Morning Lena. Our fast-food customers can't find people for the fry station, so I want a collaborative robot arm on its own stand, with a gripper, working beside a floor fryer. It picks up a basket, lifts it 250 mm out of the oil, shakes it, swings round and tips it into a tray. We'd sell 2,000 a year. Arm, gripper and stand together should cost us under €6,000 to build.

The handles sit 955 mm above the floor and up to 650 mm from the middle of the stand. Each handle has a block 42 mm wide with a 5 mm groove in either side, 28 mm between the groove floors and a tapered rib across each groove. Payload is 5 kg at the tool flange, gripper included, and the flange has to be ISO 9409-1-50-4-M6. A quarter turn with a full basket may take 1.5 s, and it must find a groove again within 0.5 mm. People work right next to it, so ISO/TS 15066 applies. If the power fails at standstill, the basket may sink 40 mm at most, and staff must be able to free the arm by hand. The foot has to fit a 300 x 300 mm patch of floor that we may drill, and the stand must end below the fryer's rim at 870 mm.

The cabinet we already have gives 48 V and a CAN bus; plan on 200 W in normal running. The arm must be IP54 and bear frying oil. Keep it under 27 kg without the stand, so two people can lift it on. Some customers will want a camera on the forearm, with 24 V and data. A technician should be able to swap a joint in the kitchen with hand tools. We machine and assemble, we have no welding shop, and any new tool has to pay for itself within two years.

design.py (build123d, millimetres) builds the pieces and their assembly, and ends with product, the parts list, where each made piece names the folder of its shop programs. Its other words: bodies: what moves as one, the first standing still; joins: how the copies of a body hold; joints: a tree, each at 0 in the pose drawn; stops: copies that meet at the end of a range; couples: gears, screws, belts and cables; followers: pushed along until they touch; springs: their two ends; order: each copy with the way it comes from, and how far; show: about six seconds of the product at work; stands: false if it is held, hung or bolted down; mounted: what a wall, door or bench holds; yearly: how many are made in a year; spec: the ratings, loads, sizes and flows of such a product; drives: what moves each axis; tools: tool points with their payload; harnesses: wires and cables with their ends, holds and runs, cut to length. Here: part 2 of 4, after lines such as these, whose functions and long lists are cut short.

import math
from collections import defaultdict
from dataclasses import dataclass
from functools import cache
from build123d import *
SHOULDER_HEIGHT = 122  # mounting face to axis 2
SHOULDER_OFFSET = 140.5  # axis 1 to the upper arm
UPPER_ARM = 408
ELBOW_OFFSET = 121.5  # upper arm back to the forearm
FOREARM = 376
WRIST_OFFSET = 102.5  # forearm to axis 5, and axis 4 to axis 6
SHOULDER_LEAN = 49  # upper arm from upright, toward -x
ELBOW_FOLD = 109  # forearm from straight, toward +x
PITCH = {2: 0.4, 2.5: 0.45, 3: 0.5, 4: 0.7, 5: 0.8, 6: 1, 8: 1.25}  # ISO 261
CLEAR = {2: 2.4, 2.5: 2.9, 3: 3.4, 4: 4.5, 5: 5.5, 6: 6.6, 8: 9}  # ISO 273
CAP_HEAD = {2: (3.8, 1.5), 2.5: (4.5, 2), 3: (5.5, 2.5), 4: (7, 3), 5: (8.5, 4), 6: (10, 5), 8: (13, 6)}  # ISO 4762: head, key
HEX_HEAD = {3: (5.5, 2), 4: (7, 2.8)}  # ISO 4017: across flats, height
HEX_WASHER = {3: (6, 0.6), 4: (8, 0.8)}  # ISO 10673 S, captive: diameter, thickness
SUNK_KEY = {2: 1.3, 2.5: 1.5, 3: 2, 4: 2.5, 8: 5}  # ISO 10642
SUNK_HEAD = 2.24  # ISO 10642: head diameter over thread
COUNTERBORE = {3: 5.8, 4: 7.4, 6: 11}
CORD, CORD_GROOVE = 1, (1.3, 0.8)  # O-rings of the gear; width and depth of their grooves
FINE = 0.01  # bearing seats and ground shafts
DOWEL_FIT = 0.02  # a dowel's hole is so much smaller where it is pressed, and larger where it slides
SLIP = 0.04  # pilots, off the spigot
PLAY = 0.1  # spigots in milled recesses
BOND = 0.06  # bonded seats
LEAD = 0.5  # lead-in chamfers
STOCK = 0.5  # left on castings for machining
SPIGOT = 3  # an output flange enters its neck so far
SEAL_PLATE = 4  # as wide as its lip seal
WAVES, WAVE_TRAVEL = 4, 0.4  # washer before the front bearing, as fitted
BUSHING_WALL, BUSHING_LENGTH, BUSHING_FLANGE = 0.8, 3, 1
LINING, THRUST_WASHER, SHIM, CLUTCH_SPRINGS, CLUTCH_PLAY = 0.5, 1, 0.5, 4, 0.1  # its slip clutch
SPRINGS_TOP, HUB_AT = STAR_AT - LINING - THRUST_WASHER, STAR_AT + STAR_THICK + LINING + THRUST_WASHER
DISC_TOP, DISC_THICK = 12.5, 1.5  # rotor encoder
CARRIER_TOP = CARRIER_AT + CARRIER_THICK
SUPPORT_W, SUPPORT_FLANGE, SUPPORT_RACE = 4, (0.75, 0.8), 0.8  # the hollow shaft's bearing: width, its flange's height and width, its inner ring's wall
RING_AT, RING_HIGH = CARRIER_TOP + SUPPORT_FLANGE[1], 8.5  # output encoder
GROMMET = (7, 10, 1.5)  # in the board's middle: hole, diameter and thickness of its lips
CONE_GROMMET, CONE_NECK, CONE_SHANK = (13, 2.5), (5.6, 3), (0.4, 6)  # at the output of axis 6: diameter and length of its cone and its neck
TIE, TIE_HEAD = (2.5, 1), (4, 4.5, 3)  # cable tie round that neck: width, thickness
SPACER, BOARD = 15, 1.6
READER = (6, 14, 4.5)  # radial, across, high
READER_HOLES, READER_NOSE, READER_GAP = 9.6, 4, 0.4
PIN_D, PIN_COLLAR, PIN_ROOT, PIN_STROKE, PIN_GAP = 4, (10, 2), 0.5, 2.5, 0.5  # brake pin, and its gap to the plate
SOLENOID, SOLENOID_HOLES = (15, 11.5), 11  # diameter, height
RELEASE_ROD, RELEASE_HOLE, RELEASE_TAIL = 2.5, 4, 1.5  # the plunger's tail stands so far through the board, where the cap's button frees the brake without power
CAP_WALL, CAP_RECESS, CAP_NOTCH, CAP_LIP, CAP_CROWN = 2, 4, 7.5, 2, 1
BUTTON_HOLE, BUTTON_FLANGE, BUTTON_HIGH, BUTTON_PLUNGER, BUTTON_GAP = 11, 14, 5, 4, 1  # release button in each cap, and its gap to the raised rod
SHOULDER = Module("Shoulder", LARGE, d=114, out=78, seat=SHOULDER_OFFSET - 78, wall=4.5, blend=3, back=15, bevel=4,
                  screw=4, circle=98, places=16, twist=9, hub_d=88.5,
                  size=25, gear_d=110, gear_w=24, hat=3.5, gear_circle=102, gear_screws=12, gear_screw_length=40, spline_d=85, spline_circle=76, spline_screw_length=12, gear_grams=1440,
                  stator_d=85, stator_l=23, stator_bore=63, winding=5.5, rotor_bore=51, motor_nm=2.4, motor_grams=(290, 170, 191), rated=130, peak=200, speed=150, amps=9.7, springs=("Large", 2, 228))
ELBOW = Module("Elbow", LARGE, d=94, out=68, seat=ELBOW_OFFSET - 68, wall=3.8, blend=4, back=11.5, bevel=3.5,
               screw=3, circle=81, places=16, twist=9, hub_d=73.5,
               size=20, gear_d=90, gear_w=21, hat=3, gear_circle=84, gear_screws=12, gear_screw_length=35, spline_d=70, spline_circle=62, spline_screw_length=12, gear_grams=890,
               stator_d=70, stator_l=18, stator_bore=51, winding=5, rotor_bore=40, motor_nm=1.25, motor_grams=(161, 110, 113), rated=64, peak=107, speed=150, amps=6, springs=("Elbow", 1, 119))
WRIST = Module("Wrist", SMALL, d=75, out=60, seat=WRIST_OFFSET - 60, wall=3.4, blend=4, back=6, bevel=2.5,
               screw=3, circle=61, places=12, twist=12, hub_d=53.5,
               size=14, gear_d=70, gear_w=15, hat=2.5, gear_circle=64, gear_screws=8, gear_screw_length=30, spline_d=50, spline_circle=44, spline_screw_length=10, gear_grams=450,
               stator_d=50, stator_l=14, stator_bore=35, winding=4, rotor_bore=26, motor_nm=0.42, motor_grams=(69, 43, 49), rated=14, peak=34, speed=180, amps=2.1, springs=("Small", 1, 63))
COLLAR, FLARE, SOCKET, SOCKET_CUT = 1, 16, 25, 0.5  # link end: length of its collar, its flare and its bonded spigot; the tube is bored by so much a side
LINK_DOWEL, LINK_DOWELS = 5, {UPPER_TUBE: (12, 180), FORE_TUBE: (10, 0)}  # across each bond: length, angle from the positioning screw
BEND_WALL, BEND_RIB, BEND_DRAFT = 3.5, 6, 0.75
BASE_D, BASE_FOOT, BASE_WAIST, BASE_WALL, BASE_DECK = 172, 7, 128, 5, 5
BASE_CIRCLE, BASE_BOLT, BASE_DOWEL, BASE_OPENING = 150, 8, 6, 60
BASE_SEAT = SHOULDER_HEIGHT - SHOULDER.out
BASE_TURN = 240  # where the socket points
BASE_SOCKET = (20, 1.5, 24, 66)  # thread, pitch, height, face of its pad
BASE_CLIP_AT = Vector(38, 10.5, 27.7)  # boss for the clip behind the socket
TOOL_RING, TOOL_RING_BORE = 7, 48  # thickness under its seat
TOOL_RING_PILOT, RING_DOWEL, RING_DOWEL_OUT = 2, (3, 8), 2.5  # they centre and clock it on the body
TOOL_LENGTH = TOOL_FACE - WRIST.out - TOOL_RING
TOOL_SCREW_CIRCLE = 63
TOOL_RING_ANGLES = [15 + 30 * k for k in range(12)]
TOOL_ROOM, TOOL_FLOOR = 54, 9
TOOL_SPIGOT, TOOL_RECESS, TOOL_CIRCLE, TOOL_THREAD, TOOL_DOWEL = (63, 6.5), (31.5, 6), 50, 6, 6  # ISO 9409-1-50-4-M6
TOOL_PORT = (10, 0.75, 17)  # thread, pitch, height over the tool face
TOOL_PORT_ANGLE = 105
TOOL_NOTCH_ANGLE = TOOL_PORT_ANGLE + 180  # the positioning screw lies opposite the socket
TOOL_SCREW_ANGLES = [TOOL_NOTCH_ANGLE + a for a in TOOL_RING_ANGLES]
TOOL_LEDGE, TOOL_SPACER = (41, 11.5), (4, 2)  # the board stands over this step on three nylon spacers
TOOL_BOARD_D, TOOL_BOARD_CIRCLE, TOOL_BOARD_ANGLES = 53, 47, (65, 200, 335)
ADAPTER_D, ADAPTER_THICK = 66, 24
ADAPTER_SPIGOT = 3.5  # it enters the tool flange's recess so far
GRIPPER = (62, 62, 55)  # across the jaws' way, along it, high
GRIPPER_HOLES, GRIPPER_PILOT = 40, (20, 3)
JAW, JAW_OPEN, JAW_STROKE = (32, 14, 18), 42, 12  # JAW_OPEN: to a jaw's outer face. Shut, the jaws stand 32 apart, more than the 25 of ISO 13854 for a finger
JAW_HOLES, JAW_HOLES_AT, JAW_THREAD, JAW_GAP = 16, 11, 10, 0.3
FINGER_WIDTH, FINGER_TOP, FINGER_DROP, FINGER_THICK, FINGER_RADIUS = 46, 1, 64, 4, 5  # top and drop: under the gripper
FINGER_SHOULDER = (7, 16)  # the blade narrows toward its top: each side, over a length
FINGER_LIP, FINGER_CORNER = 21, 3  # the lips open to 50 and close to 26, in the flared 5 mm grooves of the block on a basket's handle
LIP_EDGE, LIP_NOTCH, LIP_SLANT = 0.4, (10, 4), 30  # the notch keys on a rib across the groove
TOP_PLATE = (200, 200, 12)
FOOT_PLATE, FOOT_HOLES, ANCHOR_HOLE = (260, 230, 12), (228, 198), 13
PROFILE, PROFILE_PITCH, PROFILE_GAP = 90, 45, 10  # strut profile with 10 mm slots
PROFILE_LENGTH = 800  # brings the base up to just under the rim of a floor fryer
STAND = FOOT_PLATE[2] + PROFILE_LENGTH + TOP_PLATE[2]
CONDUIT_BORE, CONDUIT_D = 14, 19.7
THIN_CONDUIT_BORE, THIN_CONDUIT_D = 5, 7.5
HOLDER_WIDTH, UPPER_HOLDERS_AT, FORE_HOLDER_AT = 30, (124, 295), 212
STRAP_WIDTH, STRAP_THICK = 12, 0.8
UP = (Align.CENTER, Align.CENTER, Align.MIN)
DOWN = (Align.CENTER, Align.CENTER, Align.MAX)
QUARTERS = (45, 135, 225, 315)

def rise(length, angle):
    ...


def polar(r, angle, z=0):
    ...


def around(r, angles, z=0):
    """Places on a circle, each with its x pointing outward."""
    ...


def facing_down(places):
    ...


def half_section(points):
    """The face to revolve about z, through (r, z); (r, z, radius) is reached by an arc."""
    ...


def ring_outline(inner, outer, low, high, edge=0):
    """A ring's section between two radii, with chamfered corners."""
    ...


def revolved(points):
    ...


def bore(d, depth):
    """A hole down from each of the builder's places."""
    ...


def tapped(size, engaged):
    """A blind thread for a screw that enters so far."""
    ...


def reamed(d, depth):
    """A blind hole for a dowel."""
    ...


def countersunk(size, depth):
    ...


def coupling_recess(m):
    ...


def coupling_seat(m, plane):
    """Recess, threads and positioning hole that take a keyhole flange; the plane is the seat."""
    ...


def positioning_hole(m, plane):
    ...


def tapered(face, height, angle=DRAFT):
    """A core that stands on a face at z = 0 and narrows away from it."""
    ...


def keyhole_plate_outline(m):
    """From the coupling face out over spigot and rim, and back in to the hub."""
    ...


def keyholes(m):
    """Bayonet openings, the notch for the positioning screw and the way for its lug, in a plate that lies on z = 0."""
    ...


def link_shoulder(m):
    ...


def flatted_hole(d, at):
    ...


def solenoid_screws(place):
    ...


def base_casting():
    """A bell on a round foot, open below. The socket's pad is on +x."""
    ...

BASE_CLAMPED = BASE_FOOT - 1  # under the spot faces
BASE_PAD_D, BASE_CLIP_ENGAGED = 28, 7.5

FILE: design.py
@cache
def make_base():
    thread, _, height, face = BASE_SOCKET
    with BuildPart() as base:
        add(base_casting())
        split(bisect_by=Plane.XY)
        coupling_seat(SHOULDER, Plane.XY.offset(BASE_SEAT))
        with Locations(around(BASE_CIRCLE / 2, QUARTERS, BASE_CLAMPED)):
            bore(CLEAR[BASE_BOLT], BASE_FOOT)
            Cylinder(8, 4, align=UP, mode=Mode.SUBTRACT)
        with Locations(around(BASE_CIRCLE / 2, (90, 270), BASE_FOOT)):
            bore(BASE_DOWEL + 0.03, BASE_FOOT)
        with Locations(facing_down([Pos(BASE_CLIP_AT)])):
            tapped(4, BASE_CLIP_ENGAGED)
        with Locations(Location((face, 0, height), (0, 90, 0))):
            Cylinder(BASE_PAD_D / 2, 5, align=UP, mode=Mode.SUBTRACT)
            bore(thread, BASE_WALL + 3)
    return base.part


MITRE = Plane((0, 0, 0), z_dir=(-1, 0, 1))
BEND_SEATS = (Plane((0, 0, ELBOW.seat), x_dir=(-1, 0, 0), z_dir=(0, 0, 1)), Plane((ELBOW.seat, 0, 0), x_dir=(0, 0, -1), z_dir=(1, 0, 0)))


@cache
def bend_skin():
    """Two necks, on +z and +x, that meet in a ball."""
    r, top = ELBOW.r, ELBOW.rim + STOCK
    with BuildPart() as skin:
        revolve(half_section([(0, -r), (r, 0, -r), (r, top), (0, top)]), Axis.Z)
        split(bisect_by=MITRE)
        mirror(about=MITRE)
    return skin.part


@cache
def bend_core():
    """The room in the neck on +z, less the ribs that take the screws."""
    m, top = ELBOW, ELBOW.rim + STOCK
    mouth = m.r - BEND_WALL
    throat = mouth - rise(top, BEND_DRAFT)
    with BuildPart() as core:
        revolve(half_section([(0, -throat), (throat, 0, -throat), (mouth, top), (0, top)]), Axis.Z)
        with BuildSketch(mode=Mode.PRIVATE) as rib:
            SlotCenterPoint((4, 0), (0, 0), BEND_RIB + 2 * rise(top + m.r, BEND_DRAFT))
        with Locations(around(m.circle / 2, m.bolt_angles, -m.r) + around(m.r - 7.5, [180], -m.r)):
            add(tapered(rib.face(), top + m.r, BEND_DRAFT), mode=Mode.SUBTRACT)
        split(bisect_by=MITRE)
    return core.part


@cache
def bend_casting():
    with BuildPart() as casting:
        add(bend_skin())
        add([bend_core(), bend_core().mirror(MITRE)], mode=Mode.SUBTRACT)
    return casting.part


@cache
def make_elbow_bend():
    with BuildPart() as bend:
        add(bend_casting())
        for seat in BEND_SEATS:
            coupling_seat(ELBOW, seat)
    return bend.part


def link_end_length(m):
    """From its coupling face to the tube's end."""
    return link_shoulder(m) + COLLAR + FLARE


def socket_d(tube):
    return tube[0] - 2 * tube[1] + 2 * SOCKET_CUT


def link_bore(m, tube):
    return 2 * round(min(m.hub_d, socket_d(tube)) / 2 - 5.1)


def link_end_outline(m, tube):
    shoulder, end, spigot = link_shoulder(m), link_end_length(m), (socket_d(tube) - 2 * BOND) / 2
    inner = link_bore(m, tube) / 2
    step = m.r - tube[0] / 2
    return [(inner + LEAD, 0), *keyhole_plate_outline(m), (m.hub_d / 2, m.plate + m.gap), (m.land_r, m.plate + m.gap), (m.land_r, shoulder), (m.r, shoulder), (m.r, end - FLARE),
            (tube[0] / 2, end, (FLARE**2 + step**2) / (2 * step)), (spigot, end), (spigot, end + SOCKET - 1), (spigot - LEAD, end + SOCKET), (inner + LEAD, end + SOCKET),
            (inner, end + SOCKET - LEAD), (inner, LEAD)]


def link_dowel_places(tube, heights):
    """On the tube's skin, with z outward."""
    return [p * Rot(0, 90, 0) for z in heights for p in around(tube[0] / 2, [LINK_DOWELS[tube][1]], z)]


@cache
def make_link_end(m, tube):
    """Keyhole plate, spanner groove, flare, and a spigot that is bonded into the tube. A dowel across the bond sets the link's two axes parallel."""
    with BuildPart() as end:
        revolve(half_section(link_end_outline(m, tube)), Axis.Z)
        add(keyholes(m), mode=Mode.SUBTRACT)
        with Locations(link_dowel_places(tube, [link_end_length(m) + SOCKET / 2])):
            bore(LINK_DOWEL + DOWEL_FIT, tube[0] / 2)
    return end.part


UPPER_TUBE_LENGTH = UPPER_ARM - sum(m.seat + link_end_length(m) for m in (SHOULDER, ELBOW))
FORE_TUBE_LENGTH = FOREARM - sum(m.seat + link_end_length(m) for m in (ELBOW, WRIST))


def tube_outline(tube, length):
    outer, inner, socket, deep = tube[0] / 2, tube[0] / 2 - tube[1], socket_d(tube) / 2, SOCKET + 1
    return [(socket + LEAD, 0), (outer, 0), (outer, length), (socket + LEAD, length), (socket, length - LEAD), (socket, length - deep), (inner, length - deep - 1),
            (inner, deep + 1), (socket, deep), (socket, LEAD)]


@cache
def make_link_tube(tube, length):
    with BuildPart() as link:
        revolve(half_section(tube_outline(tube, length)), Axis.Z)
        with Locations(link_dowel_places(tube, (SOCKET / 2, length - SOCKET / 2))):
            bore(LINK_DOWEL - DOWEL_FIT, tube[0] / 2)
    return link.part


# ================================================================ tool end, adapter and fingers
def tool_ring_outline():
    m, inner, pilot, low = WRIST, TOOL_RING_BORE / 2, (TOOL_ROOM - SLIP) / 2, -TOOL_RING - TOOL_RING_PILOT
    return [(inner, low), (pilot - 0.3, low), (pilot, low + 0.3), (pilot, -TOOL_RING), (m.r - 0.4, -TOOL_RING), (m.r, 0.4 - TOOL_RING), (m.r, SPIGOT), (m.lug_r, SPIGOT), (m.lug_r, 0), (inner + LEAD, 0), (inner, -LEAD)]


@cache
def make_tool_ring():
    """Couples the tool end to axis 6. Its seat is z = 0."""
    with BuildPart() as ring:
        revolve(half_section(tool_ring_outline()), Axis.Z)
        add(coupling_recess(WRIST), mode=Mode.SUBTRACT)
        with Locations(around(WRIST.circle / 2, WRIST.bolt_angles)):
            bore(WRIST.screw, TOOL_RING)
        with Locations(around(TOOL_SCREW_CIRCLE / 2, TOOL_RING_ANGLES)):
            countersunk(2.5, TOOL_RING)
        positioning_hole(WRIST, Plane.XY)
        with Locations(facing_down(around(TOOL_SCREW_CIRCLE / 2, [0], -TOOL_RING))):
            reamed(RING_DOWEL[0] + DOWEL_FIT, RING_DOWEL_OUT + 0.3)
    return ring.part


def tool_body_outline():
    r, spigot, recess, room, ledge = WRIST.r, TOOL_SPIGOT[0] / 2, TOOL_RECESS[0] / 2, TOOL_ROOM / 2, TOOL_LEDGE[0] / 2
    return [(0, TOOL_RECESS[1]), (recess, TOOL_RECESS[1]), (recess, LEAD), (recess + LEAD, 0), (spigot - LEAD, 0), (spigot, LEAD), (spigot, TOOL_SPIGOT[1]), (r - 1.5, TOOL_SPIGOT[1]), (r, TOOL_SPIGOT[1] + 1.5),
            (r, TOOL_LENGTH - 0.4), (r - 0.4, TOOL_LENGTH), (room + LEAD, TOOL_LENGTH), (room, TOOL_LENGTH - LEAD), (room, TOOL_LEDGE[1]), (ledge, TOOL_LEDGE[1]), (ledge, TOOL_FLOOR), (0, TOOL_FLOOR)]


TOOL_PORT_PLACE = Rot(0, 0, TOOL_PORT_ANGLE) * Location((WRIST.r - 1, 0, TOOL_PORT[2]), (0, 90, 0))
TOOL_ENGAGED, TOOL_DOWEL_DEPTH, TOOL_PORT_FACE = {6: 6, 2.5: 5, 2: 4.4}, 6.5, 14


@cache
def make_tool_body():
    """Its tool face is z = 0."""
    with BuildPart() as body:
        revolve(half_section(tool_body_outline()), Axis.Z)
        with Locations(facing_down(around(TOOL_CIRCLE / 2, QUARTERS))):
            tapped(TOOL_THREAD, TOOL_ENGAGED[TOOL_THREAD])
        with Locations(facing_down(around(TOOL_CIRCLE / 2, [0]))):
            reamed(TOOL_DOWEL + DOWEL_FIT, TOOL_DOWEL_DEPTH)
        with Locations(around(TOOL_SCREW_CIRCLE / 2, [TOOL_NOTCH_ANGLE], TOOL_LENGTH)):
            reamed(RING_DOWEL[0] - DOWEL_FIT, RING_DOWEL[1] - RING_DOWEL_OUT)
        with Locations(around(TOOL_SCREW_CIRCLE / 2, TOOL_SCREW_ANGLES, TOOL_LENGTH)):
            tapped(2.5, TOOL_ENGAGED[2.5])
        with Locations(around(TOOL_BOARD_CIRCLE / 2, TOOL_BOARD_ANGLES, TOOL_LEDGE[1])):
            tapped(2, TOOL_ENGAGED[2])
        with Locations(TOOL_PORT_PLACE):
            Cylinder(TOOL_PORT_FACE / 2, 2, align=UP, mode=Mode.SUBTRACT)
            bore(TOOL_PORT[0], 11)
    return body.part


TOOL_SOCKETS = {"J1": (Vector(11, 1.5), 90), "J2": (Vector(-1, -14), 90), "J3": (polar(9, TOOL_PORT_ANGLE), TOOL_PORT_ANGLE)}  # power, bus, tool leads


@cache
def make_tool_board():
    with BuildPart() as board:
        with BuildSketch():
            Circle(TOOL_BOARD_D / 2)
            with Locations(around(TOOL_BOARD_CIRCLE / 2, TOOL_BOARD_ANGLES)):
                Circle(1.1, mode=Mode.SUBTRACT)
        extrude(amount=BOARD)
    return board.part


def adapter_outline():
    r, spigot, pilot = ADAPTER_D / 2, (TOOL_RECESS[0] - SLIP) / 2, (GRIPPER_PILOT[0] - SLIP) / 2
    low, high = -ADAPTER_THICK - GRIPPER_PILOT[1] + 0.5, ADAPTER_SPIGOT
    return [(0, low), (pilot - LEAD, low), (pilot, low + LEAD), (pilot, -ADAPTER_THICK), (r - 1, -ADAPTER_THICK), (r, 1 - ADAPTER_THICK), (r, -1), (r - 1, 0), (spigot, 0), (spigot, high - LEAD), (spigot - LEAD, high), (0, high)]


GRIPPER_CIRCLE, GRIPPER_ENGAGED = GRIPPER_HOLES * math.sqrt(2), 8
ADAPTER_GRIP = 6  # under the heads of its M6 x 12


@cache
def make_adapter():
    """Its face on z = 0 meets the ISO 9409-1-50-4-M6 flange."""
    with BuildPart() as adapter:
        revolve(half_section(adapter_outline()), Axis.Z)
        with Locations(facing_down(around(TOOL_CIRCLE / 2, QUARTERS, -ADAPTER_THICK))):
            bore(CLEAR[TOOL_THREAD], ADAPTER_THICK)
            bore(COUNTERBORE[TOOL_THREAD], ADAPTER_THICK - ADAPTER_GRIP)
        with Locations(around(TOOL_CIRCLE / 2, [0])):
            bore(TOOL_DOWEL - DOWEL_FIT, ADAPTER_THICK)
        with Locations(facing_down(around(GRIPPER_CIRCLE / 2, GRIPPER_ANGLES, -ADAPTER_THICK))):
            tapped(4, GRIPPER_ENGAGED)
    return adapter.part


GRIPPER_TURN = 22.5  # of the gripper on the adapter, so that its screws miss the dowel and the M6
GRIPPER_ANGLES = [a + GRIPPER_TURN for a in QUARTERS]


def lip_notch():
    """Its mouth lies on the y axis, and it narrows along +x."""
    mouth, depth = LIP_NOTCH[0] / 2, LIP_NOTCH[1]
    root = mouth - rise(depth, LIP_SLANT)
    with BuildSketch() as notch:
        Polygon((0, -mouth), (depth, -root), (depth, root), (0, mouth), align=None)
        fillet(notch.vertices().group_by(Axis.X)[-1], 2)
    return notch.sketch


def finger_outline(length):
    """The blade from its top edge on the y axis, along +x."""
    half, (inset, slope) = FINGER_WIDTH / 2, FINGER_SHOULDER
    with BuildSketch() as outline:
        Polygon((0, inset - half), (slope, -half), (length, -half), (length, half), (slope, half), (0, half - inset), align=None)
        fillet(outline.vertices(), FINGER_CORNER)
    return outline.sketch


FINGER_HOLES = [Location((FINGER_THICK, side * JAW_HOLES / 2, -JAW_HOLES_AT), (0, 90, 0)) for side in (-1, 1)]


@cache
def make_finger():
    """Bent sheet. The blade lies on the jaw's outer face, x = 0, under the gripper at z = 0; its lip turns inward."""
    t, z, tip = FINGER_THICK, -FINGER_DROP, FINGER_THICK - FINGER_LIP
    with BuildPart() as finger:
        with BuildSketch(Plane.XZ) as side:
            Polygon((0, -FINGER_TOP), (0, z + t), (tip, z + t), (tip, z), (t, z), (t, -FINGER_TOP), align=None)
            for x, radius in ((0, FINGER_RADIUS), (t, FINGER_RADIUS + t)):
                fillet(side.vertices().filter_by_position(Axis.X, x - 0.1, x + 0.1).sort_by(Axis.Y)[0], radius)
            chamfer(side.vertices().group_by(Axis.X)[0], LIP_EDGE)
        extrude(amount=FINGER_WIDTH, both=True)
        extrude(Location((0, 0, -FINGER_TOP), (0, 90, 0)) * finger_outline(2 * FINGER_DROP), FINGER_LIP, both=True, mode=Mode.INTERSECT)
        with BuildSketch():
            with Locations((tip, 0)):
                RectangleRounded(2 * FINGER_LIP, FINGER_WIDTH, FINGER_CORNER, align=(Align.MIN, Align.CENTER))
                add(lip_notch(), mode=Mode.SUBTRACT)
        extrude(amount=z - 1, mode=Mode.INTERSECT)
        with Locations(FINGER_HOLES):
            countersunk(4, t)
    return finger.part


# ================================================================ stand
POST_PLACES = [(x * (PROFILE + PROFILE_GAP) / 2, y * (PROFILE + PROFILE_GAP) / 2) for x in (-1, 1) for y in (-1, 1)]
PROFILE_CORES = [(x * PROFILE_PITCH / 2, y * PROFILE_PITCH / 2) for x in (-1, 1) for y in (-1, 1)]
STAND_SCREWS = [(px + cx, py + cy) for px, py in POST_PLACES for cx, cy in PROFILE_CORES if (px * cx > 0) == (py * cy > 0)]
STAND_SCREW = (8, 30)
BASE_BOLTS = around(BASE_CIRCLE / 2, [BASE_TURN + a for a in QUARTERS])
BASE_DOWELS = around(BASE_CIRCLE / 2, [BASE_TURN + a for a in (90, 270)])


def profile_outline():
    """Outline and voids of the strut profile: two T-slots a side, four cores on webs."""
    h, quarter = PROFILE / 2, lambda points, k: [(round((v := Vector(x, y).rotate(Axis.Z, 90 * k)).X, 3), round(v.Y, 3)) for x, y in points]
    slot = [(-5, 0), (-5, 3), (-10, 3), (-10, 10), (-4, 16), (4, 16), (10, 10), (10, 3), (5, 3), (5, 0)]
    side = [(2 - h, -h), *[(at + x, y - h) for at in (-PROFILE_PITCH / 2, PROFILE_PITCH / 2) for x, y in slot], (h - 2, -h)]
    corner = [(35, -42.5), (41, -42.5), (42.5, -41), (42.5, -35), (35, -35)]
    cross = [(-16, -16), (-16, -28), (-10, -34), (-10, -42.5), (10, -42.5), (10, -34), (16, -28)]
    return [p for k in range(4) for p in quarter(side, k)], [[p for k in range(4) for p in quarter(cross, k)], *(quarter(corner, k) for k in range(4))]


@cache
def make_stand_post():
    outline, voids = profile_outline()
    with BuildPart() as post:
        with BuildSketch():
            Polygon(*outline, align=None)
            for void in voids:
                Polygon(*void, align=None, mode=Mode.SUBTRACT)
        extrude(amount=PROFILE_LENGTH)
        with Locations([Pos(x, y, PROFILE_LENGTH) for x, y in PROFILE_CORES] + facing_down([Pos(x, y) for x, y in PROFILE_CORES])):
            tapped(STAND_SCREW[0], STAND_SCREW[1] - TOP_PLATE[2])
    return post.part


@cache
def make_top_plate():
    """Its upper face is z = 0."""
    with BuildPart() as plate:
        Box(*TOP_PLATE, align=DOWN)
        fillet(plate.edges().filter_by(Axis.Z), 3)
        with Locations(STAND_SCREWS):
            countersunk(STAND_SCREW[0], TOP_PLATE[2])
        with Locations(BASE_BOLTS):
            bore(BASE_BOLT, TOP_PLATE[2])
        with Locations(BASE_DOWELS):
            bore(BASE_DOWEL - DOWEL_FIT, TOP_PLATE[2])
    return plate.part


@cache
def make_foot_plate():
    """Anchored to the floor at its corners"""
    with BuildPart() as plate:
        Box(*FOOT_PLATE, align=UP)
        fillet(plate.edges().filter_by(Axis.Z), 10)
        with Locations(facing_down([Pos(x, y) for x, y in STAND_SCREWS])):
            countersunk(STAND_SCREW[0], FOOT_PLATE[2])
        with GridLocations(*FOOT_HOLES, 2, 2):
            Hole(ANCHOR_HOLE / 2)
    return plate.part


# ================================================================ bought units
def race_r(m):
    """Where the two rings of the crossed roller bearing meet."""
    return m.spline_d / 2 + 1.5


def cord_groove(cord_bore, low):
    middle = (cord_bore + CORD) / 2
    return half_section(ring_outline(middle - CORD_GROOVE[0] / 2, middle + CORD_GROOVE[0] / 2, low, low + CORD_GROOVE[1]))


@cache
def make_o_ring(cord_bore):
    with BuildPart() as ring:
        Torus((cord_bore + CORD) / 2, CORD / 2)
    return ring.part


@cache
def make_gear_bearing_ring(m):
    r, outer, middle = race_r(m) + 0.05, m.gear_d / 2, (m.z_gear + m.z_hat) / 2
    with BuildPart() as ring:
        revolve(half_section([(r, m.z_gear), (outer, m.z_gear), (outer, m.z_hat), (r, m.z_hat), (r, middle + 2), (r + 2, middle), (r, middle - 2)]), Axis.Z)
        with Locations(around(m.gear_circle / 2, m.gear_angles, m.z_hat)):
            bore(m.screw + 0.5, m.gear_w)
    return ring.part


@cache
def make_circular_spline(m):
    """With the bearing's inner ring. Teeth and rollers are drawn as smooth faces"""
    r, outer, teeth, middle = race_r(m) - 0.05, m.spline_d / 2, m.pitch_r + 0.1, (m.z_gear + m.z_hat) / 2
    with BuildPart() as spline:
        revolve(half_section([(teeth, m.z_spline), (outer - 0.3, m.z_spline), (outer, m.z_spline + 0.3), (outer, m.z_gear + 0.5), (r, m.z_gear + 0.5), (r, middle - 2), (r + 2, middle), (r, middle + 2),
                              (r, m.z_hat - 0.5), (teeth + 1, m.z_hat - 0.5), (teeth + 1, m.z_cam + m.cam_w), (teeth, m.z_cam + m.cam_w)]), Axis.Z)
        revolve(cord_groove(m.spline_cord, m.z_spline), Axis.Z, mode=Mode.SUBTRACT)
        with Locations(facing_down(around(m.spline_circle / 2, m.gear_angles, m.z_spline))):
            bore(m.screw, 8)
    return spline.part


@cache
def make_flexspline(m):
    outer, inner, back = m.pitch_r - 0.05, m.pitch_r - 0.65, m.z_hat + m.hat
    with BuildPart() as hat:
        revolve(half_section([(inner, m.z_cam), (outer, m.z_cam), (outer, back - 1.2), (race_r(m) + 1, back - 1.2), (race_r(m) + 1, m.z_hat), (m.gear_d / 2, m.z_hat), (m.gear_d / 2, back),
                              (race_r(m) + 1, back), (race_r(m) + 1, back - 0.6), (inner, back - 0.6)]), Axis.Z)
        revolve(cord_groove(m.hat_cord, back - CORD_GROOVE[1]), Axis.Z, mode=Mode.SUBTRACT)
        with Locations(around(m.gear_circle / 2, m.gear_angles, back)):
            bore(m.screw + 0.5, m.hat)
    return hat.part


@cache
def make_wave_generator(m):
    r = m.pitch_r - 0.75
    with BuildPart() as cam:
        with BuildSketch(Plane.XY.offset(m.z_cam)):
            Circle(r)
            add(flatted_hole(m.stack.cam_seat, m.stack.cam_flat + 0.02), mode=Mode.SUBTRACT)
        extrude(amount=m.cam_w)
        for z in (m.z_cam, m.z_cam + m.cam_w - 1):  # between the races of its thin ball bearing
            revolve(half_section(ring_outline(0.8 * r, 0.93 * r, z, z + 1)), Axis.Z, mode=Mode.SUBTRACT)
    return cam.part


SLOTS, POLES = 18, 20


@cache
def make_stator(m):
    with BuildPart() as stack:
        Cylinder(m.stator_d / 2, m.stator_l, align=UP)
        Hole(m.stator_bore / 2)
        with PolarLocations(m.stator_bore / 2, SLOTS):
            Box(2.4, 1.2, m.stator_l, align=UP, mode=Mode.SUBTRACT)
    return stack.part


@cache
def make_windings(m):
    inner = m.stator_bore / 2 + 1.3
    with BuildPart() as windings:
        for low, end in ((-m.winding, -m.winding), (m.stator_l, m.stator_l + m.winding)):
            revolve(half_section(ring_outline(inner, m.winding_r, low, low + m.winding)), Axis.Z)
            with Locations((0, 0, end)), PolarLocations((inner + m.winding_r) / 2, SLOTS, 10):
                Box(m.winding_r - inner + 2, 1, 1.5 * m.winding, mode=Mode.SUBTRACT)
    return windings.part


@cache
def make_rotor(m):
    outer = m.stator_bore / 2 - 0.6
    with BuildPart() as rotor:
        Cylinder(outer, m.stator_l + 4, align=UP)
        Hole(m.rotor_bore / 2)
        with PolarLocations(outer, POLES):
            Box(4, 0.5, m.stator_l + 4, align=UP, mode=Mode.SUBTRACT)
    return rotor.part


def raceway(s, gap):
    """The inner ring's outside with its groove, from one face to the other."""
    r, middle = s.journal / 2 + 0.16 * (s.bearing_d - s.journal) + gap, s.bearing_w / 2
    return [(r, 0.3), (r, middle - 1), (r - 0.5, middle - 0.5), (r - 0.5, middle + 0.5), (r, middle + 1), (r, s.bearing_w - 0.3)]


@cache
def make_bearing_inner(s):
    inner, outer, w = s.journal / 2, raceway(s, 0)[0][0], s.bearing_w
    with BuildPart() as ring:
        revolve(half_section([(inner + 0.3, 0), (outer, 0), *raceway(s, 0), (outer, w), (inner + 0.3, w), (inner, w - 0.3), (inner, 0.3)]), Axis.Z)
    return ring.part


@cache
def make_bearing_outer(s):
    """With its balls and seals, which lie below the faces of the rings."""
    race, outer, w = s.bearing_d / 2 - 2, s.bearing_d / 2, s.bearing_w
    with BuildPart() as ring:
        revolve(half_section([(race, 0.3), (race, 0), (outer - 0.3, 0), (outer, 0.3), (outer, w - 0.3), (outer - 0.3, w), (race, w), (race, w - 0.3), *raceway(s, 0.02)[::-1]]), Axis.Z)
    return ring.part


def support_raceway(s, gap):
    r, middle = s.tube_d / 2 + SUPPORT_RACE + gap, -SUPPORT_W / 2
    return [(r, middle - 0.7), (r - 0.3, middle - 0.4), (r - 0.3, middle + 0.4), (r, middle + 0.7)]


@cache
def make_support_inner(s):
    """Hangs below z = 0, like its outer ring."""
    inner, outer = s.tube_d / 2, s.tube_d / 2 + SUPPORT_RACE
    with BuildPart() as ring:
        revolve(half_section([(inner + 0.2, -SUPPORT_W), (outer, -SUPPORT_W), *support_raceway(s, 0), (outer, 0), (inner + 0.2, 0), (inner, -0.2), (inner, 0.2 - SUPPORT_W)]), Axis.Z)
    return ring.part


@cache
def make_support_outer(s):
    """With its flange, balls and shields."""
    way, outer, low = support_raceway(s, 0.02), s.support_d / 2, -SUPPORT_W
    race, flange = outer - SUPPORT_RACE, outer + SUPPORT_FLANGE[0]
    with BuildPart() as ring:
        revolve(half_section([(way[0][0], low + 0.3), (race, low + 0.3), (race, low), (outer - 0.2, low), (outer, low + 0.2), (outer, -SUPPORT_FLANGE[1]), (flange, -SUPPORT_FLANGE[1]),
                              (flange, 0), (race, 0), (race, -0.3), (way[0][0], -0.3), *way[::-1]]), Axis.Z)
    return ring.part


@cache
def make_wave_washer(s):
    """Drawn as fitted."""
    (thick, width, _), outer = s.wave, s.bearing_d / 2 - 0.2
    edge = lambda r: Edge.make_spline([polar(r, a, WAVE_TRAVEL / 2 * (1 + math.cos(math.radians(WAVES * a)))) for a in range(0, 360, 9)], periodic=True)
    with BuildPart() as washer:
        extrude(Face.make_surface_from_curves(edge(outer - width), edge(outer)), amount=thick, dir=(0, 0, 1))
    return washer.part


@cache
def make_plain_ring(hole, d, high):
    """A shim, lining, bush or spacer."""
    with BuildPart() as ring:
        Cylinder(d / 2, high, align=UP)
        Hole(hole / 2)
    return ring.part


@cache
def make_grommet(s):
    """Grips the bus in the board, so that a joint's twist ends here and not in the terminals."""
    inner, hole, lip, thick = s.grommet_bore / 2, GROMMET[0] / 2, GROMMET[1] / 2, GROMMET[2]
    with BuildPart() as grommet:
        revolve(half_section(ring_outline(inner, lip, -thick, BOARD + thick, 0.7)), Axis.Z)
        revolve(half_section(ring_outline(hole, lip, 0, BOARD)), Axis.Z, mode=Mode.SUBTRACT)
    return grommet.part


@cache
def make_cone_grommet(s):
    """Pressed into the hollow shaft, whose end is z = 0. A tie round its neck clamps the bus, so that the joint's twist ends here and not in the tool board's plugs."""
    inner, neck, shank, end = s.grommet_bore / 2, CONE_NECK[0] / 2, (s.tube_bore + CONE_SHANK[0]) / 2, CONE_SHANK[1]
    cone, tip = -CONE_GROMMET[1], -CONE_GROMMET[1] - CONE_NECK[1]
    with BuildPart() as grommet:
        revolve(half_section([(inner, tip), (neck, tip), (neck, cone), (CONE_GROMMET[0] / 2, -0.8), (CONE_GROMMET[0] / 2, 0), (shank, 0), (shank, end - 1), (shank - LEAD, end),
                              (s.tube_bore / 2 - BUSHING_WALL, end), (inner, cone)]), Axis.Z)
    return grommet.part


@cache
def make_cable_tie():
    """Drawn tight, sunk into the grommet's neck."""
    inner = CONE_NECK[0] / 2 - 0.2
    with BuildPart() as tie:
        Cylinder(inner + TIE[1], TIE[0])
        with Locations((inner + TIE[1] / 2, 0)):
            Box(*TIE_HEAD, align=(Align.MIN, Align.CENTER, Align.CENTER))
        Hole(inner)
    return tie.part


@cache
def make_lip_seal(s):
    """Open toward the gear."""
    r, outer, w = s.seal_land / 2, s.seal_d / 2, SEAL_PLATE
    with BuildPart() as seal:
        revolve(half_section([(outer, 0), (outer, w), (r + 0.8, w), (r, 1), (r + 0.6, 0.3), (r + 1.2, 0.6), (r + 1.6, w - 1.2), (outer - 1.2, w - 1.2), (outer - 1.2, 0)]), Axis.Z)
    return seal.part


SET_SCREW, HUB_WALL = (2.5, 4), 4
RING_SCREW_AT, RING_RIM, RING_FOOT = 6.2, 2, 0.5
RING_SCREW_ANGLE = 150  # a key reaches it here, over the low side of the rim


@cache
def make_encoder_disc(s):
    """Its hub backs the slip clutch, and rests on a circlip in its recess."""
    high, room = DISC_TOP - HUB_AT, s.tail + 2 * s.clip.lug + 0.4
    with BuildPart() as disc:
        Cylinder(room / 2 + 1, high, align=UP)
        with Locations((0, 0, high)):
            Cylinder(s.reader_r + READER_NOSE / 2, DISC_THICK, align=DOWN)
            bore(room, s.clip.thick)
        extrude(flatted_hole(s.tail, s.tail_flat + 0.02), high, mode=Mode.SUBTRACT)
    return disc.part


@cache
def make_disc_springs(m):
    """The pack as fitted. It bears with an inner edge at both ends."""
    c, nested = m.stack.clutch, m.springs[1]
    thick, high = nested * c.thick, nested * c.fitted / CLUTCH_SPRINGS
    layer = revolved([(c.d / 2 - 0.3, 0), (c.d / 2, 0), (c.d / 2, thick), (c.bore / 2 + 0.3, high), (c.bore / 2, high), (c.bore / 2, high - thick)])
    rims = [Pos(0, 0, k * high) for k in range(1, CLUTCH_SPRINGS // nested, 2)]
    with BuildPart() as pack:
        with Locations(rims + facing_down(rims)):
            add(layer)
    return pack.part


@cache
def make_circlip(s):
    """Drawn in its groove, with its gap at -y."""
    c = s.clip
    inner, across = c.groove / 2, (c.gap + c.lug_width) / 2
    down = math.sqrt((inner + c.lug - c.hole) ** 2 - across**2)
    with BuildPart() as ring:
        with BuildSketch() as outline:
            with Locations((0, 0.2 * c.back)):
                Circle(inner + 0.8 * c.back)
            with Locations((-across, -0.6 * inner), (across, -0.6 * inner)):
                Rectangle(c.lug_width, inner + c.lug, align=(Align.CENTER, Align.MAX))
            Circle(inner + c.lug, mode=Mode.INTERSECT)
            Circle(inner, mode=Mode.SUBTRACT)
            Rectangle(c.gap, inner + 2 * c.lug, align=(Align.CENTER, Align.MAX), mode=Mode.SUBTRACT)
            fillet(outline.vertices(), 0.15 * c.back)
            with Locations((-across, -down), (across, -down)):
                Circle(c.hole / 2, mode=Mode.SUBTRACT)
        extrude(amount=c.thick)
    return ring.part


@cache
def make_encoder_ring(s):
    """Its foot stops on the inner ring of the hollow shaft's bearing."""
    with BuildPart() as ring:
        Cylinder(s.tube_d / 2 + SUPPORT_RACE, RING_FOOT, align=UP)
        with Locations((0, 0, RING_FOOT)):
            Cylinder(s.tube_d / 2 + HUB_WALL, RING_HIGH - RING_FOOT, align=UP)
            Cylinder(s.ring_r, RING_RIM, align=UP)
        Hole((s.tube_d + FINE) / 2)
        with Locations(Location((0, 0, RING_SCREW_AT), (0, -90, 0))):
            bore(SET_SCREW[0], s.tube_d)
    return ring.part


@cache
def make_reader(nose):
    """An encoder's read head with a JST SH socket facing +x. With a nose it reads the disc under the carrier; without, it is set to its ring by a feeler."""
    with BuildPart() as head:
        Box(*READER, align=UP)
        with Locations([(0, side * READER_HOLES / 2, READER[2]) for side in (-1, 1)]):
            bore(CLEAR[2], READER[2])
        with Locations((READER[0] / 2, 0, READER[2] / 2)):
            Box(5.2, 5.2, 3, mode=Mode.SUBTRACT)
        if nose:
            Cylinder(READER_NOSE / 2, CARRIER_TOP - DISC_TOP - READER_GAP, align=DOWN)
    return head.part


CORE, CORE_AT, SOLENOID_THREAD = (6, 4.5), 3.2, 4


@cache
def make_solenoid():
    (d, high), mouth, guide, room, roof = SOLENOID, PIN_D / 2 + 0.4, (RELEASE_ROD + PLAY) / 2, (CORE[0] + PLAY) / 2, CORE_AT + CORE[1] + PIN_STROKE
    with BuildPart() as case:
        revolve(half_section([(mouth, 0), (d / 2, 0), (d / 2, high - 0.5), (d / 2 - 0.5, high), (guide, high), (guide, roof), (room, roof), (room, CORE_AT), (mouth, CORE_AT)]), Axis.Z)
        with Locations(solenoid_screws(Pos())):
            bore(2, SOLENOID_THREAD)
    return case.part


@cache
def make_plunger():
    with BuildPart() as plunger:
        Cylinder(RELEASE_ROD / 2, SPACER + BOARD + RELEASE_TAIL, align=UP)
        with Locations((0, 0, CORE_AT)):
            Cylinder(CORE[0] / 2, CORE[1], align=UP)
    return plunger.part


def release_button_outline(s):
    hole, flange, plunger, panel = BUTTON_HOLE / 2, BUTTON_FLANGE / 2, BUTTON_PLUNGER / 2, CAP_WALL + CAP_CROWN / 2
    return [(0, -s.button_reach), (plunger, -s.button_reach), (plunger, -panel - 4), (hole - 1, -panel - 4), (hole + 0.8, -panel), (hole, -panel),
            (hole, 0), (flange, 0), (flange, 1), (4, BUTTON_HIGH), (0, BUTTON_HIGH)]


@cache
def make_release_button(s):
    """Its flange lies on the cap at z = 0. Pressed, its plunger pushes the solenoid's rod down; its own spring lifts it clear again"""
    with BuildPart() as button:
        revolve(half_section(release_button_outline(s)), Axis.Z)
    return button.part


@cache
def make_socket(thread, tail, flange, nose):
    """A round panel socket that screws into a wall below z = 0; flange and nose are (diameter, length)."""
    with BuildPart() as socket:
        Cylinder(thread / 2, tail, align=DOWN)
        Cylinder(flange[0] / 2, flange[1], align=UP)
        Cylinder(nose[0] / 2, flange[1] + nose[1], align=UP)
    return socket.part


BASE_INLET = (BASE_SOCKET[0], 8, (26, 3), (17, 8))
SOCKET_NUT = (12, 2)  # across flats, thickness
TOOL_OUTLET = (TOOL_PORT[0], 8, (TOOL_PORT[0], SOCKET_NUT[1] + 0.5), (8, 6))  # threaded all along
PLUG_LENGTH = 40


@cache
def make_socket_nut():
    """Locks the tool socket once its key is turned so that the angled plug points to the gripper."""
    with BuildPart() as nut:
        extrude(hexagon(SOCKET_NUT[0], 0), SOCKET_NUT[1])
        Hole(TOOL_PORT[0] / 2)
    return nut.part


@cache
def make_base_plug():
    nose = BASE_INLET[3]
    with BuildPart() as plug:
        revolve(half_section([(nose[0] / 2, 0), (11, 0), (11, 13), (9.5, 14), (9.5, 28), (7, 33), (6.5, PLUG_LENGTH), (0, PLUG_LENGTH), (0, nose[1]), (nose[0] / 2, nose[1])]), Axis.Z)
    return plug.part


ANGLED_PLUG = (20, 16)  # to its bend, and on to its cable


@cache
def make_tool_plug():
    """An angled M8 plug with a knurled nut. Its cable leaves along +x."""
    nose, (bend, leg) = TOOL_OUTLET[3], ANGLED_PLUG
    with BuildPart() as plug:
        Cylinder(5.2, nose[1] + 2, align=UP)
        with PolarLocations(5.2, 24):
            Box(0.5, 0.5, nose[1] + 2, rotation=(0, 0, 45), align=UP, mode=Mode.SUBTRACT)
        Cylinder(4.5, bend + 5, align=UP)
        with Locations(Location((0, 0, bend), (0, 90, 0))):
            Cone(4.2, 3.4, leg, align=UP)
        Cylinder(nose[0] / 2, nose[1], align=UP, mode=Mode.SUBTRACT)
    return plug.part


CLIP_D, CLIP_LINING, CLIP_WIDTH, CLIP_THICK, CLIP_HOLE, CLIP_HOLE_AT, CLIP_END = 4, 1.2, 9, 0.5, 4.4, 10.5, 15.5  # DIN 3016
CLIP_AXIS = CLIP_D / 2 + CLIP_LINING + CLIP_THICK
CLIP_LEGS = 2 * CLIP_THICK + 0.2

@cache
def make_cable_clip():
    """The bus runs along y."""
    r, bend = CLIP_AXIS - CLIP_THICK / 2, 1 + CLIP_THICK / 2
    loop, leg = CLIP_AXIS, CLIP_LEGS - CLIP_THICK / 2
    fall = math.degrees(math.asin((loop - leg - bend) / (r + bend)))
    reach = polar(r + bend, fall).X
    with BuildPart() as clip:
        with BuildLine(Plane.XZ) as path:
            Line((CLIP_END, CLIP_THICK / 2), (0, CLIP_THICK / 2))
            CenterArc((0, loop), r, -90, -270 - fall)
            CenterArc((reach, leg + bend), bend, 180 - fall, 90 + fall)
            Line((reach, leg), (CLIP_END, leg))
        with BuildSketch(Plane((CLIP_END, 0, CLIP_THICK / 2), x_dir=(0, 1, 0), z_dir=(-1, 0, 0))):
            Rectangle(CLIP_WIDTH, CLIP_THICK)
        sweep(path=path.line)
        with Locations((CLIP_HOLE_AT, 0)):
            Hole(CLIP_HOLE / 2)
        fillet(clip.edges().filter_by(Axis.Z).group_by(Axis.X)[-1], 0.4 * CLIP_WIDTH)
    return clip.part


@cache
def make_clip_lining():
    """The clip's screw draws it shut to 4 on the 4.6 of the bus, so that the twist of axis 1 ends here. Its lips round the band's edges are left off"""
    with BuildPart() as lining:
        with BuildSketch(Plane.XZ), Locations((0, CLIP_AXIS)):
            Circle(CLIP_D / 2 + CLIP_LINING)
            Circle(CLIP_D / 2, mode=Mode.SUBTRACT)
        extrude(amount=CLIP_WIDTH / 2 + CLIP_LINING, both=True)
    return lining.part


RACK, RACK_AT, RACK_RAIL, RACK_COVER = (12, 44, 8), 0.2, 2, (30, 30, 0.8)  # the jaws' slides lie side by side in the gripper, and a sheet covers them between the jaws
GRIPPER_LEAD_AT, GRIPPER_BOOT = 12, 4


@cache
def make_gripper_body():
    """Hangs below z = 0; its jaws run along y."""
    with BuildPart() as body:
        Box(*GRIPPER, align=DOWN)
        chamfer(body.edges().filter_by(Axis.Z), 3)
        bore(*GRIPPER_PILOT)
        with Locations(facing_down(around(GRIPPER_CIRCLE / 2, QUARTERS, -GRIPPER[2]))):
            bore(CLEAR[4], GRIPPER[2])
            bore(8, GRIPPER[2] - 32)
        with Locations((0, 0, -GRIPPER[2])):
            Box(2 * (RACK_AT + RACK[0] + PLAY), GRIPPER[1], RACK[2] + PLAY, align=UP, mode=Mode.SUBTRACT)
            with Locations((0, 0, RACK[2] / 2 - PLAY)):
                Box(2 * (RACK_AT + RACK[0] + RACK_RAIL + PLAY), GRIPPER[1], RACK[2] / 2 + 2 * PLAY, align=UP, mode=Mode.SUBTRACT)
            Box(*RACK_COVER, align=DOWN)
        with Locations(Location((0, GRIPPER[1] / 2, -GRIPPER_LEAD_AT), (-90, 0, 0))):
            Cone(5, 4, GRIPPER_BOOT, align=UP)
    return body.part


@cache
def make_gripper_jaw():
    """The jaw on +y, open, with its rack; z = 0 is the gripper's underside."""
    beside = (Align.MIN, Align.MAX, Align.MAX)
    with BuildPart() as jaw:
        with Locations((0, JAW_OPEN, -JAW_GAP)):
            Box(JAW[0], JAW[1], JAW[2] - JAW_GAP, align=(Align.CENTER, Align.MAX, Align.MAX))
        with Locations((RACK_AT, JAW_OPEN, RACK[2])):
            Box(RACK[0], RACK[1], RACK[2] - PLAY, align=beside)
            Box(RACK[0], JAW[1], RACK[2] + JAW_GAP, align=beside)
            Box(RACK[0] + RACK_RAIL, RACK[1], RACK[2] / 2, align=beside)
        with Locations(JAW_SCREWS):
            bore(4, JAW_THREAD)
    return jaw.part


JAW_SCREWS = [Location((side * JAW_HOLES / 2, JAW_OPEN, -JAW_HOLES_AT), (-90, 0, 0)) for side in (-1, 1)]
SADDLE, SADDLE_ANGLE = 2, 20  # a holder's floor under the strap


def strap_loop(r, grown):
    """Round the tube and over the holder's floor."""
    leaves = SADDLE_ANGLE + math.degrees(math.acos(r / (r + SADDLE)))
    with BuildSketch() as loop:
        with BuildLine():
            CenterArc((0, 0), r + SADDLE + grown, -SADDLE_ANGLE, 2 * SADDLE_ANGLE)
            CenterArc((0, 0), r + grown, leaves, 360 - 2 * leaves)
            for side in (-1, 1):
                Line(polar(r + SADDLE + grown, side * SADDLE_ANGLE), polar(r + grown, side * leaves))
        make_face()
    return loop.sketch


@cache
def make_strap(tube):
    r = tube[0] / 2
    with BuildPart() as strap:
        extrude(strap_loop(r, STRAP_THICK), STRAP_WIDTH / 2, both=True)
        with Locations(Rot(0, 0, 205) * Location((r + 4, 0, 0), (90, 0, 0))):  # worm and its housing
            Cylinder(4.5, 16)
            Cylinder(3.5, 13, align=UP)
        extrude(strap_loop(r, 0), STRAP_WIDTH, both=True, mode=Mode.SUBTRACT)
    return strap.part


def holder_eye(tube, holder):
    return Location((tube[0] / 2 + holder[0], 0, 0), (0, -holder[1], 0))


@cache
def make_conduit_holder(tube, holder):
    r = tube[0] / 2
    with BuildPart() as clip:
        with BuildSketch():
            Polygon(polar(r - 3, -SADDLE_ANGLE), polar(r + 7, -SADDLE_ANGLE), (r + 12, -10), (r + 12, 10), polar(r + 7, SADDLE_ANGLE), polar(r - 3, SADDLE_ANGLE), align=None)
            Circle(r, mode=Mode.SUBTRACT)
        extrude(amount=HOLDER_WIDTH / 2 + 4, both=True)
        with Locations((r + 10, 0)):
            Box(holder[0] - 10, 20, 22, align=(Align.MIN, Align.CENTER, Align.CENTER))
        with Locations(holder_eye(tube, holder)):
            Cylinder(CONDUIT_D / 2 + 6, HOLDER_WIDTH)
            Box(12, CONDUIT_D + 22, HOLDER_WIDTH - 8)  # hinge and catch
            Cylinder(CONDUIT_D / 2, 2 * HOLDER_WIDTH, mode=Mode.SUBTRACT)
        revolve(half_section(ring_outline(r + SADDLE, r + SADDLE + 1.5, -STRAP_WIDTH / 2 - 0.3, STRAP_WIDTH / 2 + 0.3)), Axis.Z, mode=Mode.SUBTRACT)
    return clip.part


@cache
def make_conduit_end():
    """Grips the conduit and ends it in an M12 socket, which is capped while no accessory is fitted."""
    r, half = CONDUIT_D / 2, HOLDER_WIDTH / 2
    mouth = -half - 28
    with BuildPart() as end:
        revolve(half_section([(0, -half), (r + 0.4, -half - 1), (r + 0.4, mouth + 1), (r + 1.4, mouth), (r + 2.5, mouth), (r + 2.5, -half), (r, -half),
                              (r, half + 3), (7.5, half + 4), (7.5, half + 11.5), (7, half + 12), (0, half + 12)]), Axis.Z)
    return end.part


REDUCER_GLAND, REDUCER_SOCKET = 12, 18


@cache
def make_conduit_reducer():
    """Lies in the lowest clip. Its gland grips the thin conduit, and its socket the wide one"""
    r, thin, half = CONDUIT_D / 2, THIN_CONDUIT_D / 2, HOLDER_WIDTH / 2
    low, high = -half - REDUCER_GLAND, half + REDUCER_SOCKET
    with BuildPart() as reducer:
        revolve(half_section([(thin + 1, low), (thin + 2.5, low), (r - 1, low + 3), (r - 1, -half - 2), (r, -half - 1), (r, half), (r + 2.5, half), (r + 2.5, high),
                              (r + 1.4, high), (r + 0.2, high - 1), (r + 0.2, half + 3), (thin + 0.2, half + 3), (thin + 0.2, low + 2)]), Axis.Z)
    return reducer.part


# ================================================================ fasteners
def hexagon(flats, z):
    with BuildSketch(Plane.XY.offset(z)) as outline:
        RegularPolygon(flats / 2, 6, major_radius=False)
    return outline.sketch


@cache
def make_cap_screw(size, length):
    head, key = CAP_HEAD[size]
    with BuildPart() as screw:
        Cylinder(head / 2, size, align=UP)
        Cylinder(size / 2, length, align=DOWN)
        extrude(hexagon(key, size), -0.55 * size, mode=Mode.SUBTRACT)
    return screw.part


@cache
def make_hex_bolt(size, length):
    (flats, high), (washer, thick) = HEX_HEAD[size], HEX_WASHER[size]
    with BuildPart() as bolt:
        Cylinder(washer / 2, thick, align=UP)
        extrude(hexagon(flats, thick), high)
        Cylinder(size / 2, length - thick, align=DOWN)
    return bolt.part


@cache
def make_sunk_screw(size, length):
    head = SUNK_HEAD * size / 2
    with BuildPart() as screw:
        revolve(half_section([(0, 0), (0, -length), (size / 2, -length), (size / 2, size / 2 - head), (head, 0)]), Axis.Z)
        extrude(hexagon(SUNK_KEY[size], 0), -0.45 * size, mode=Mode.SUBTRACT)
    return screw.part


@cache
def make_set_screw():
    with BuildPart() as screw:
        Cylinder(SET_SCREW[0] / 2, SET_SCREW[1], align=DOWN)
        extrude(hexagon(1.3, 0), -1.2, mode=Mode.SUBTRACT)
    return screw.part


DOWEL_LENGTH = 14


@cache
def make_dowel(d, length):
    with BuildPart() as dowel:
        Cylinder(d / 2, length, align=UP)
        chamfer(dowel.edges().filter_by(GeomType.CIRCLE), 0.1 * d)
    return dowel.part


STANDOFF_FLATS, STANDOFF_THREAD, STANDOFF_UNDERCUT = 5.5, 6, 0.75


@cache
def make_standoff(length, stud):
    with BuildPart() as standoff:
        Cylinder(0.59 * STANDOFF_FLATS, length, align=UP)
        chamfer(standoff.edges().filter_by(GeomType.CIRCLE), 0.08 * STANDOFF_FLATS)
        extrude(Rot(0, 0, 30) * hexagon(STANDOFF_FLATS, 0), length, mode=Mode.INTERSECT)
        with Locations((0, 0, length)):
            bore(3, STANDOFF_THREAD)
        Cylinder(1.5 - 0.65 * PITCH[3], STANDOFF_UNDERCUT, align=DOWN)
        with Locations((0, 0, -STANDOFF_UNDERCUT)):
            Cylinder(1.5, stud - STANDOFF_UNDERCUT, align=DOWN)
        chamfer(standoff.edges().group_by(Axis.Z)[0], 0.6 * PITCH[3])
    return standoff.part


# ================================================================ where everything goes
X, Y, Z = Vector(1, 0, 0), Vector(0, 1, 0), Vector(0, 0, 1)
UPPER_WAY = Z.rotate(Axis.Y, -SHOULDER_LEAN)
FORE_WAY = UPPER_WAY.rotate(Axis.Y, ELBOW_FOLD)
AT_1 = Z * (STAND + SHOULDER_HEIGHT)
AT_2 = AT_1 - Y * SHOULDER_OFFSET
AT_3 = AT_2 + UPPER_WAY * UPPER_ARM
AT_BEND = AT_3 + Y * ELBOW_OFFSET
AT_4 = AT_BEND + FORE_WAY * FOREARM
AT_5 = AT_4 - Y * WRIST_OFFSET
AT_6 = AT_5 + X * WRIST_OFFSET

PLACES = defaultdict(list)
BODIES = defaultdict(list, base=[])
JOINS, JOINTS, COUPLES, FOLLOWERS, DRIVES, SPRINGS, STOPS = [], [], [], [], [], [], []


def put_all(name, body, places):
    """Enters copies of a piece on a body, and gives their names."""
    first = len(PLACES[name]) + 1
    PLACES[name] += places
    copies = [f"{name}-{first + k}" for k in range(len(places))]
    BODIES[body] += copies
    return copies


def put(name, body, place):
    return put_all(name, body, [place])[0]


def step(copies, way=None, travel=60, **more):
    return {"put": [copies] if isinstance(copies, str) else copies, **({} if way is None else {"from": way, "travel": travel}), **more}


def group(name, *steps):
    return {"group": name, "steps": list(steps)}
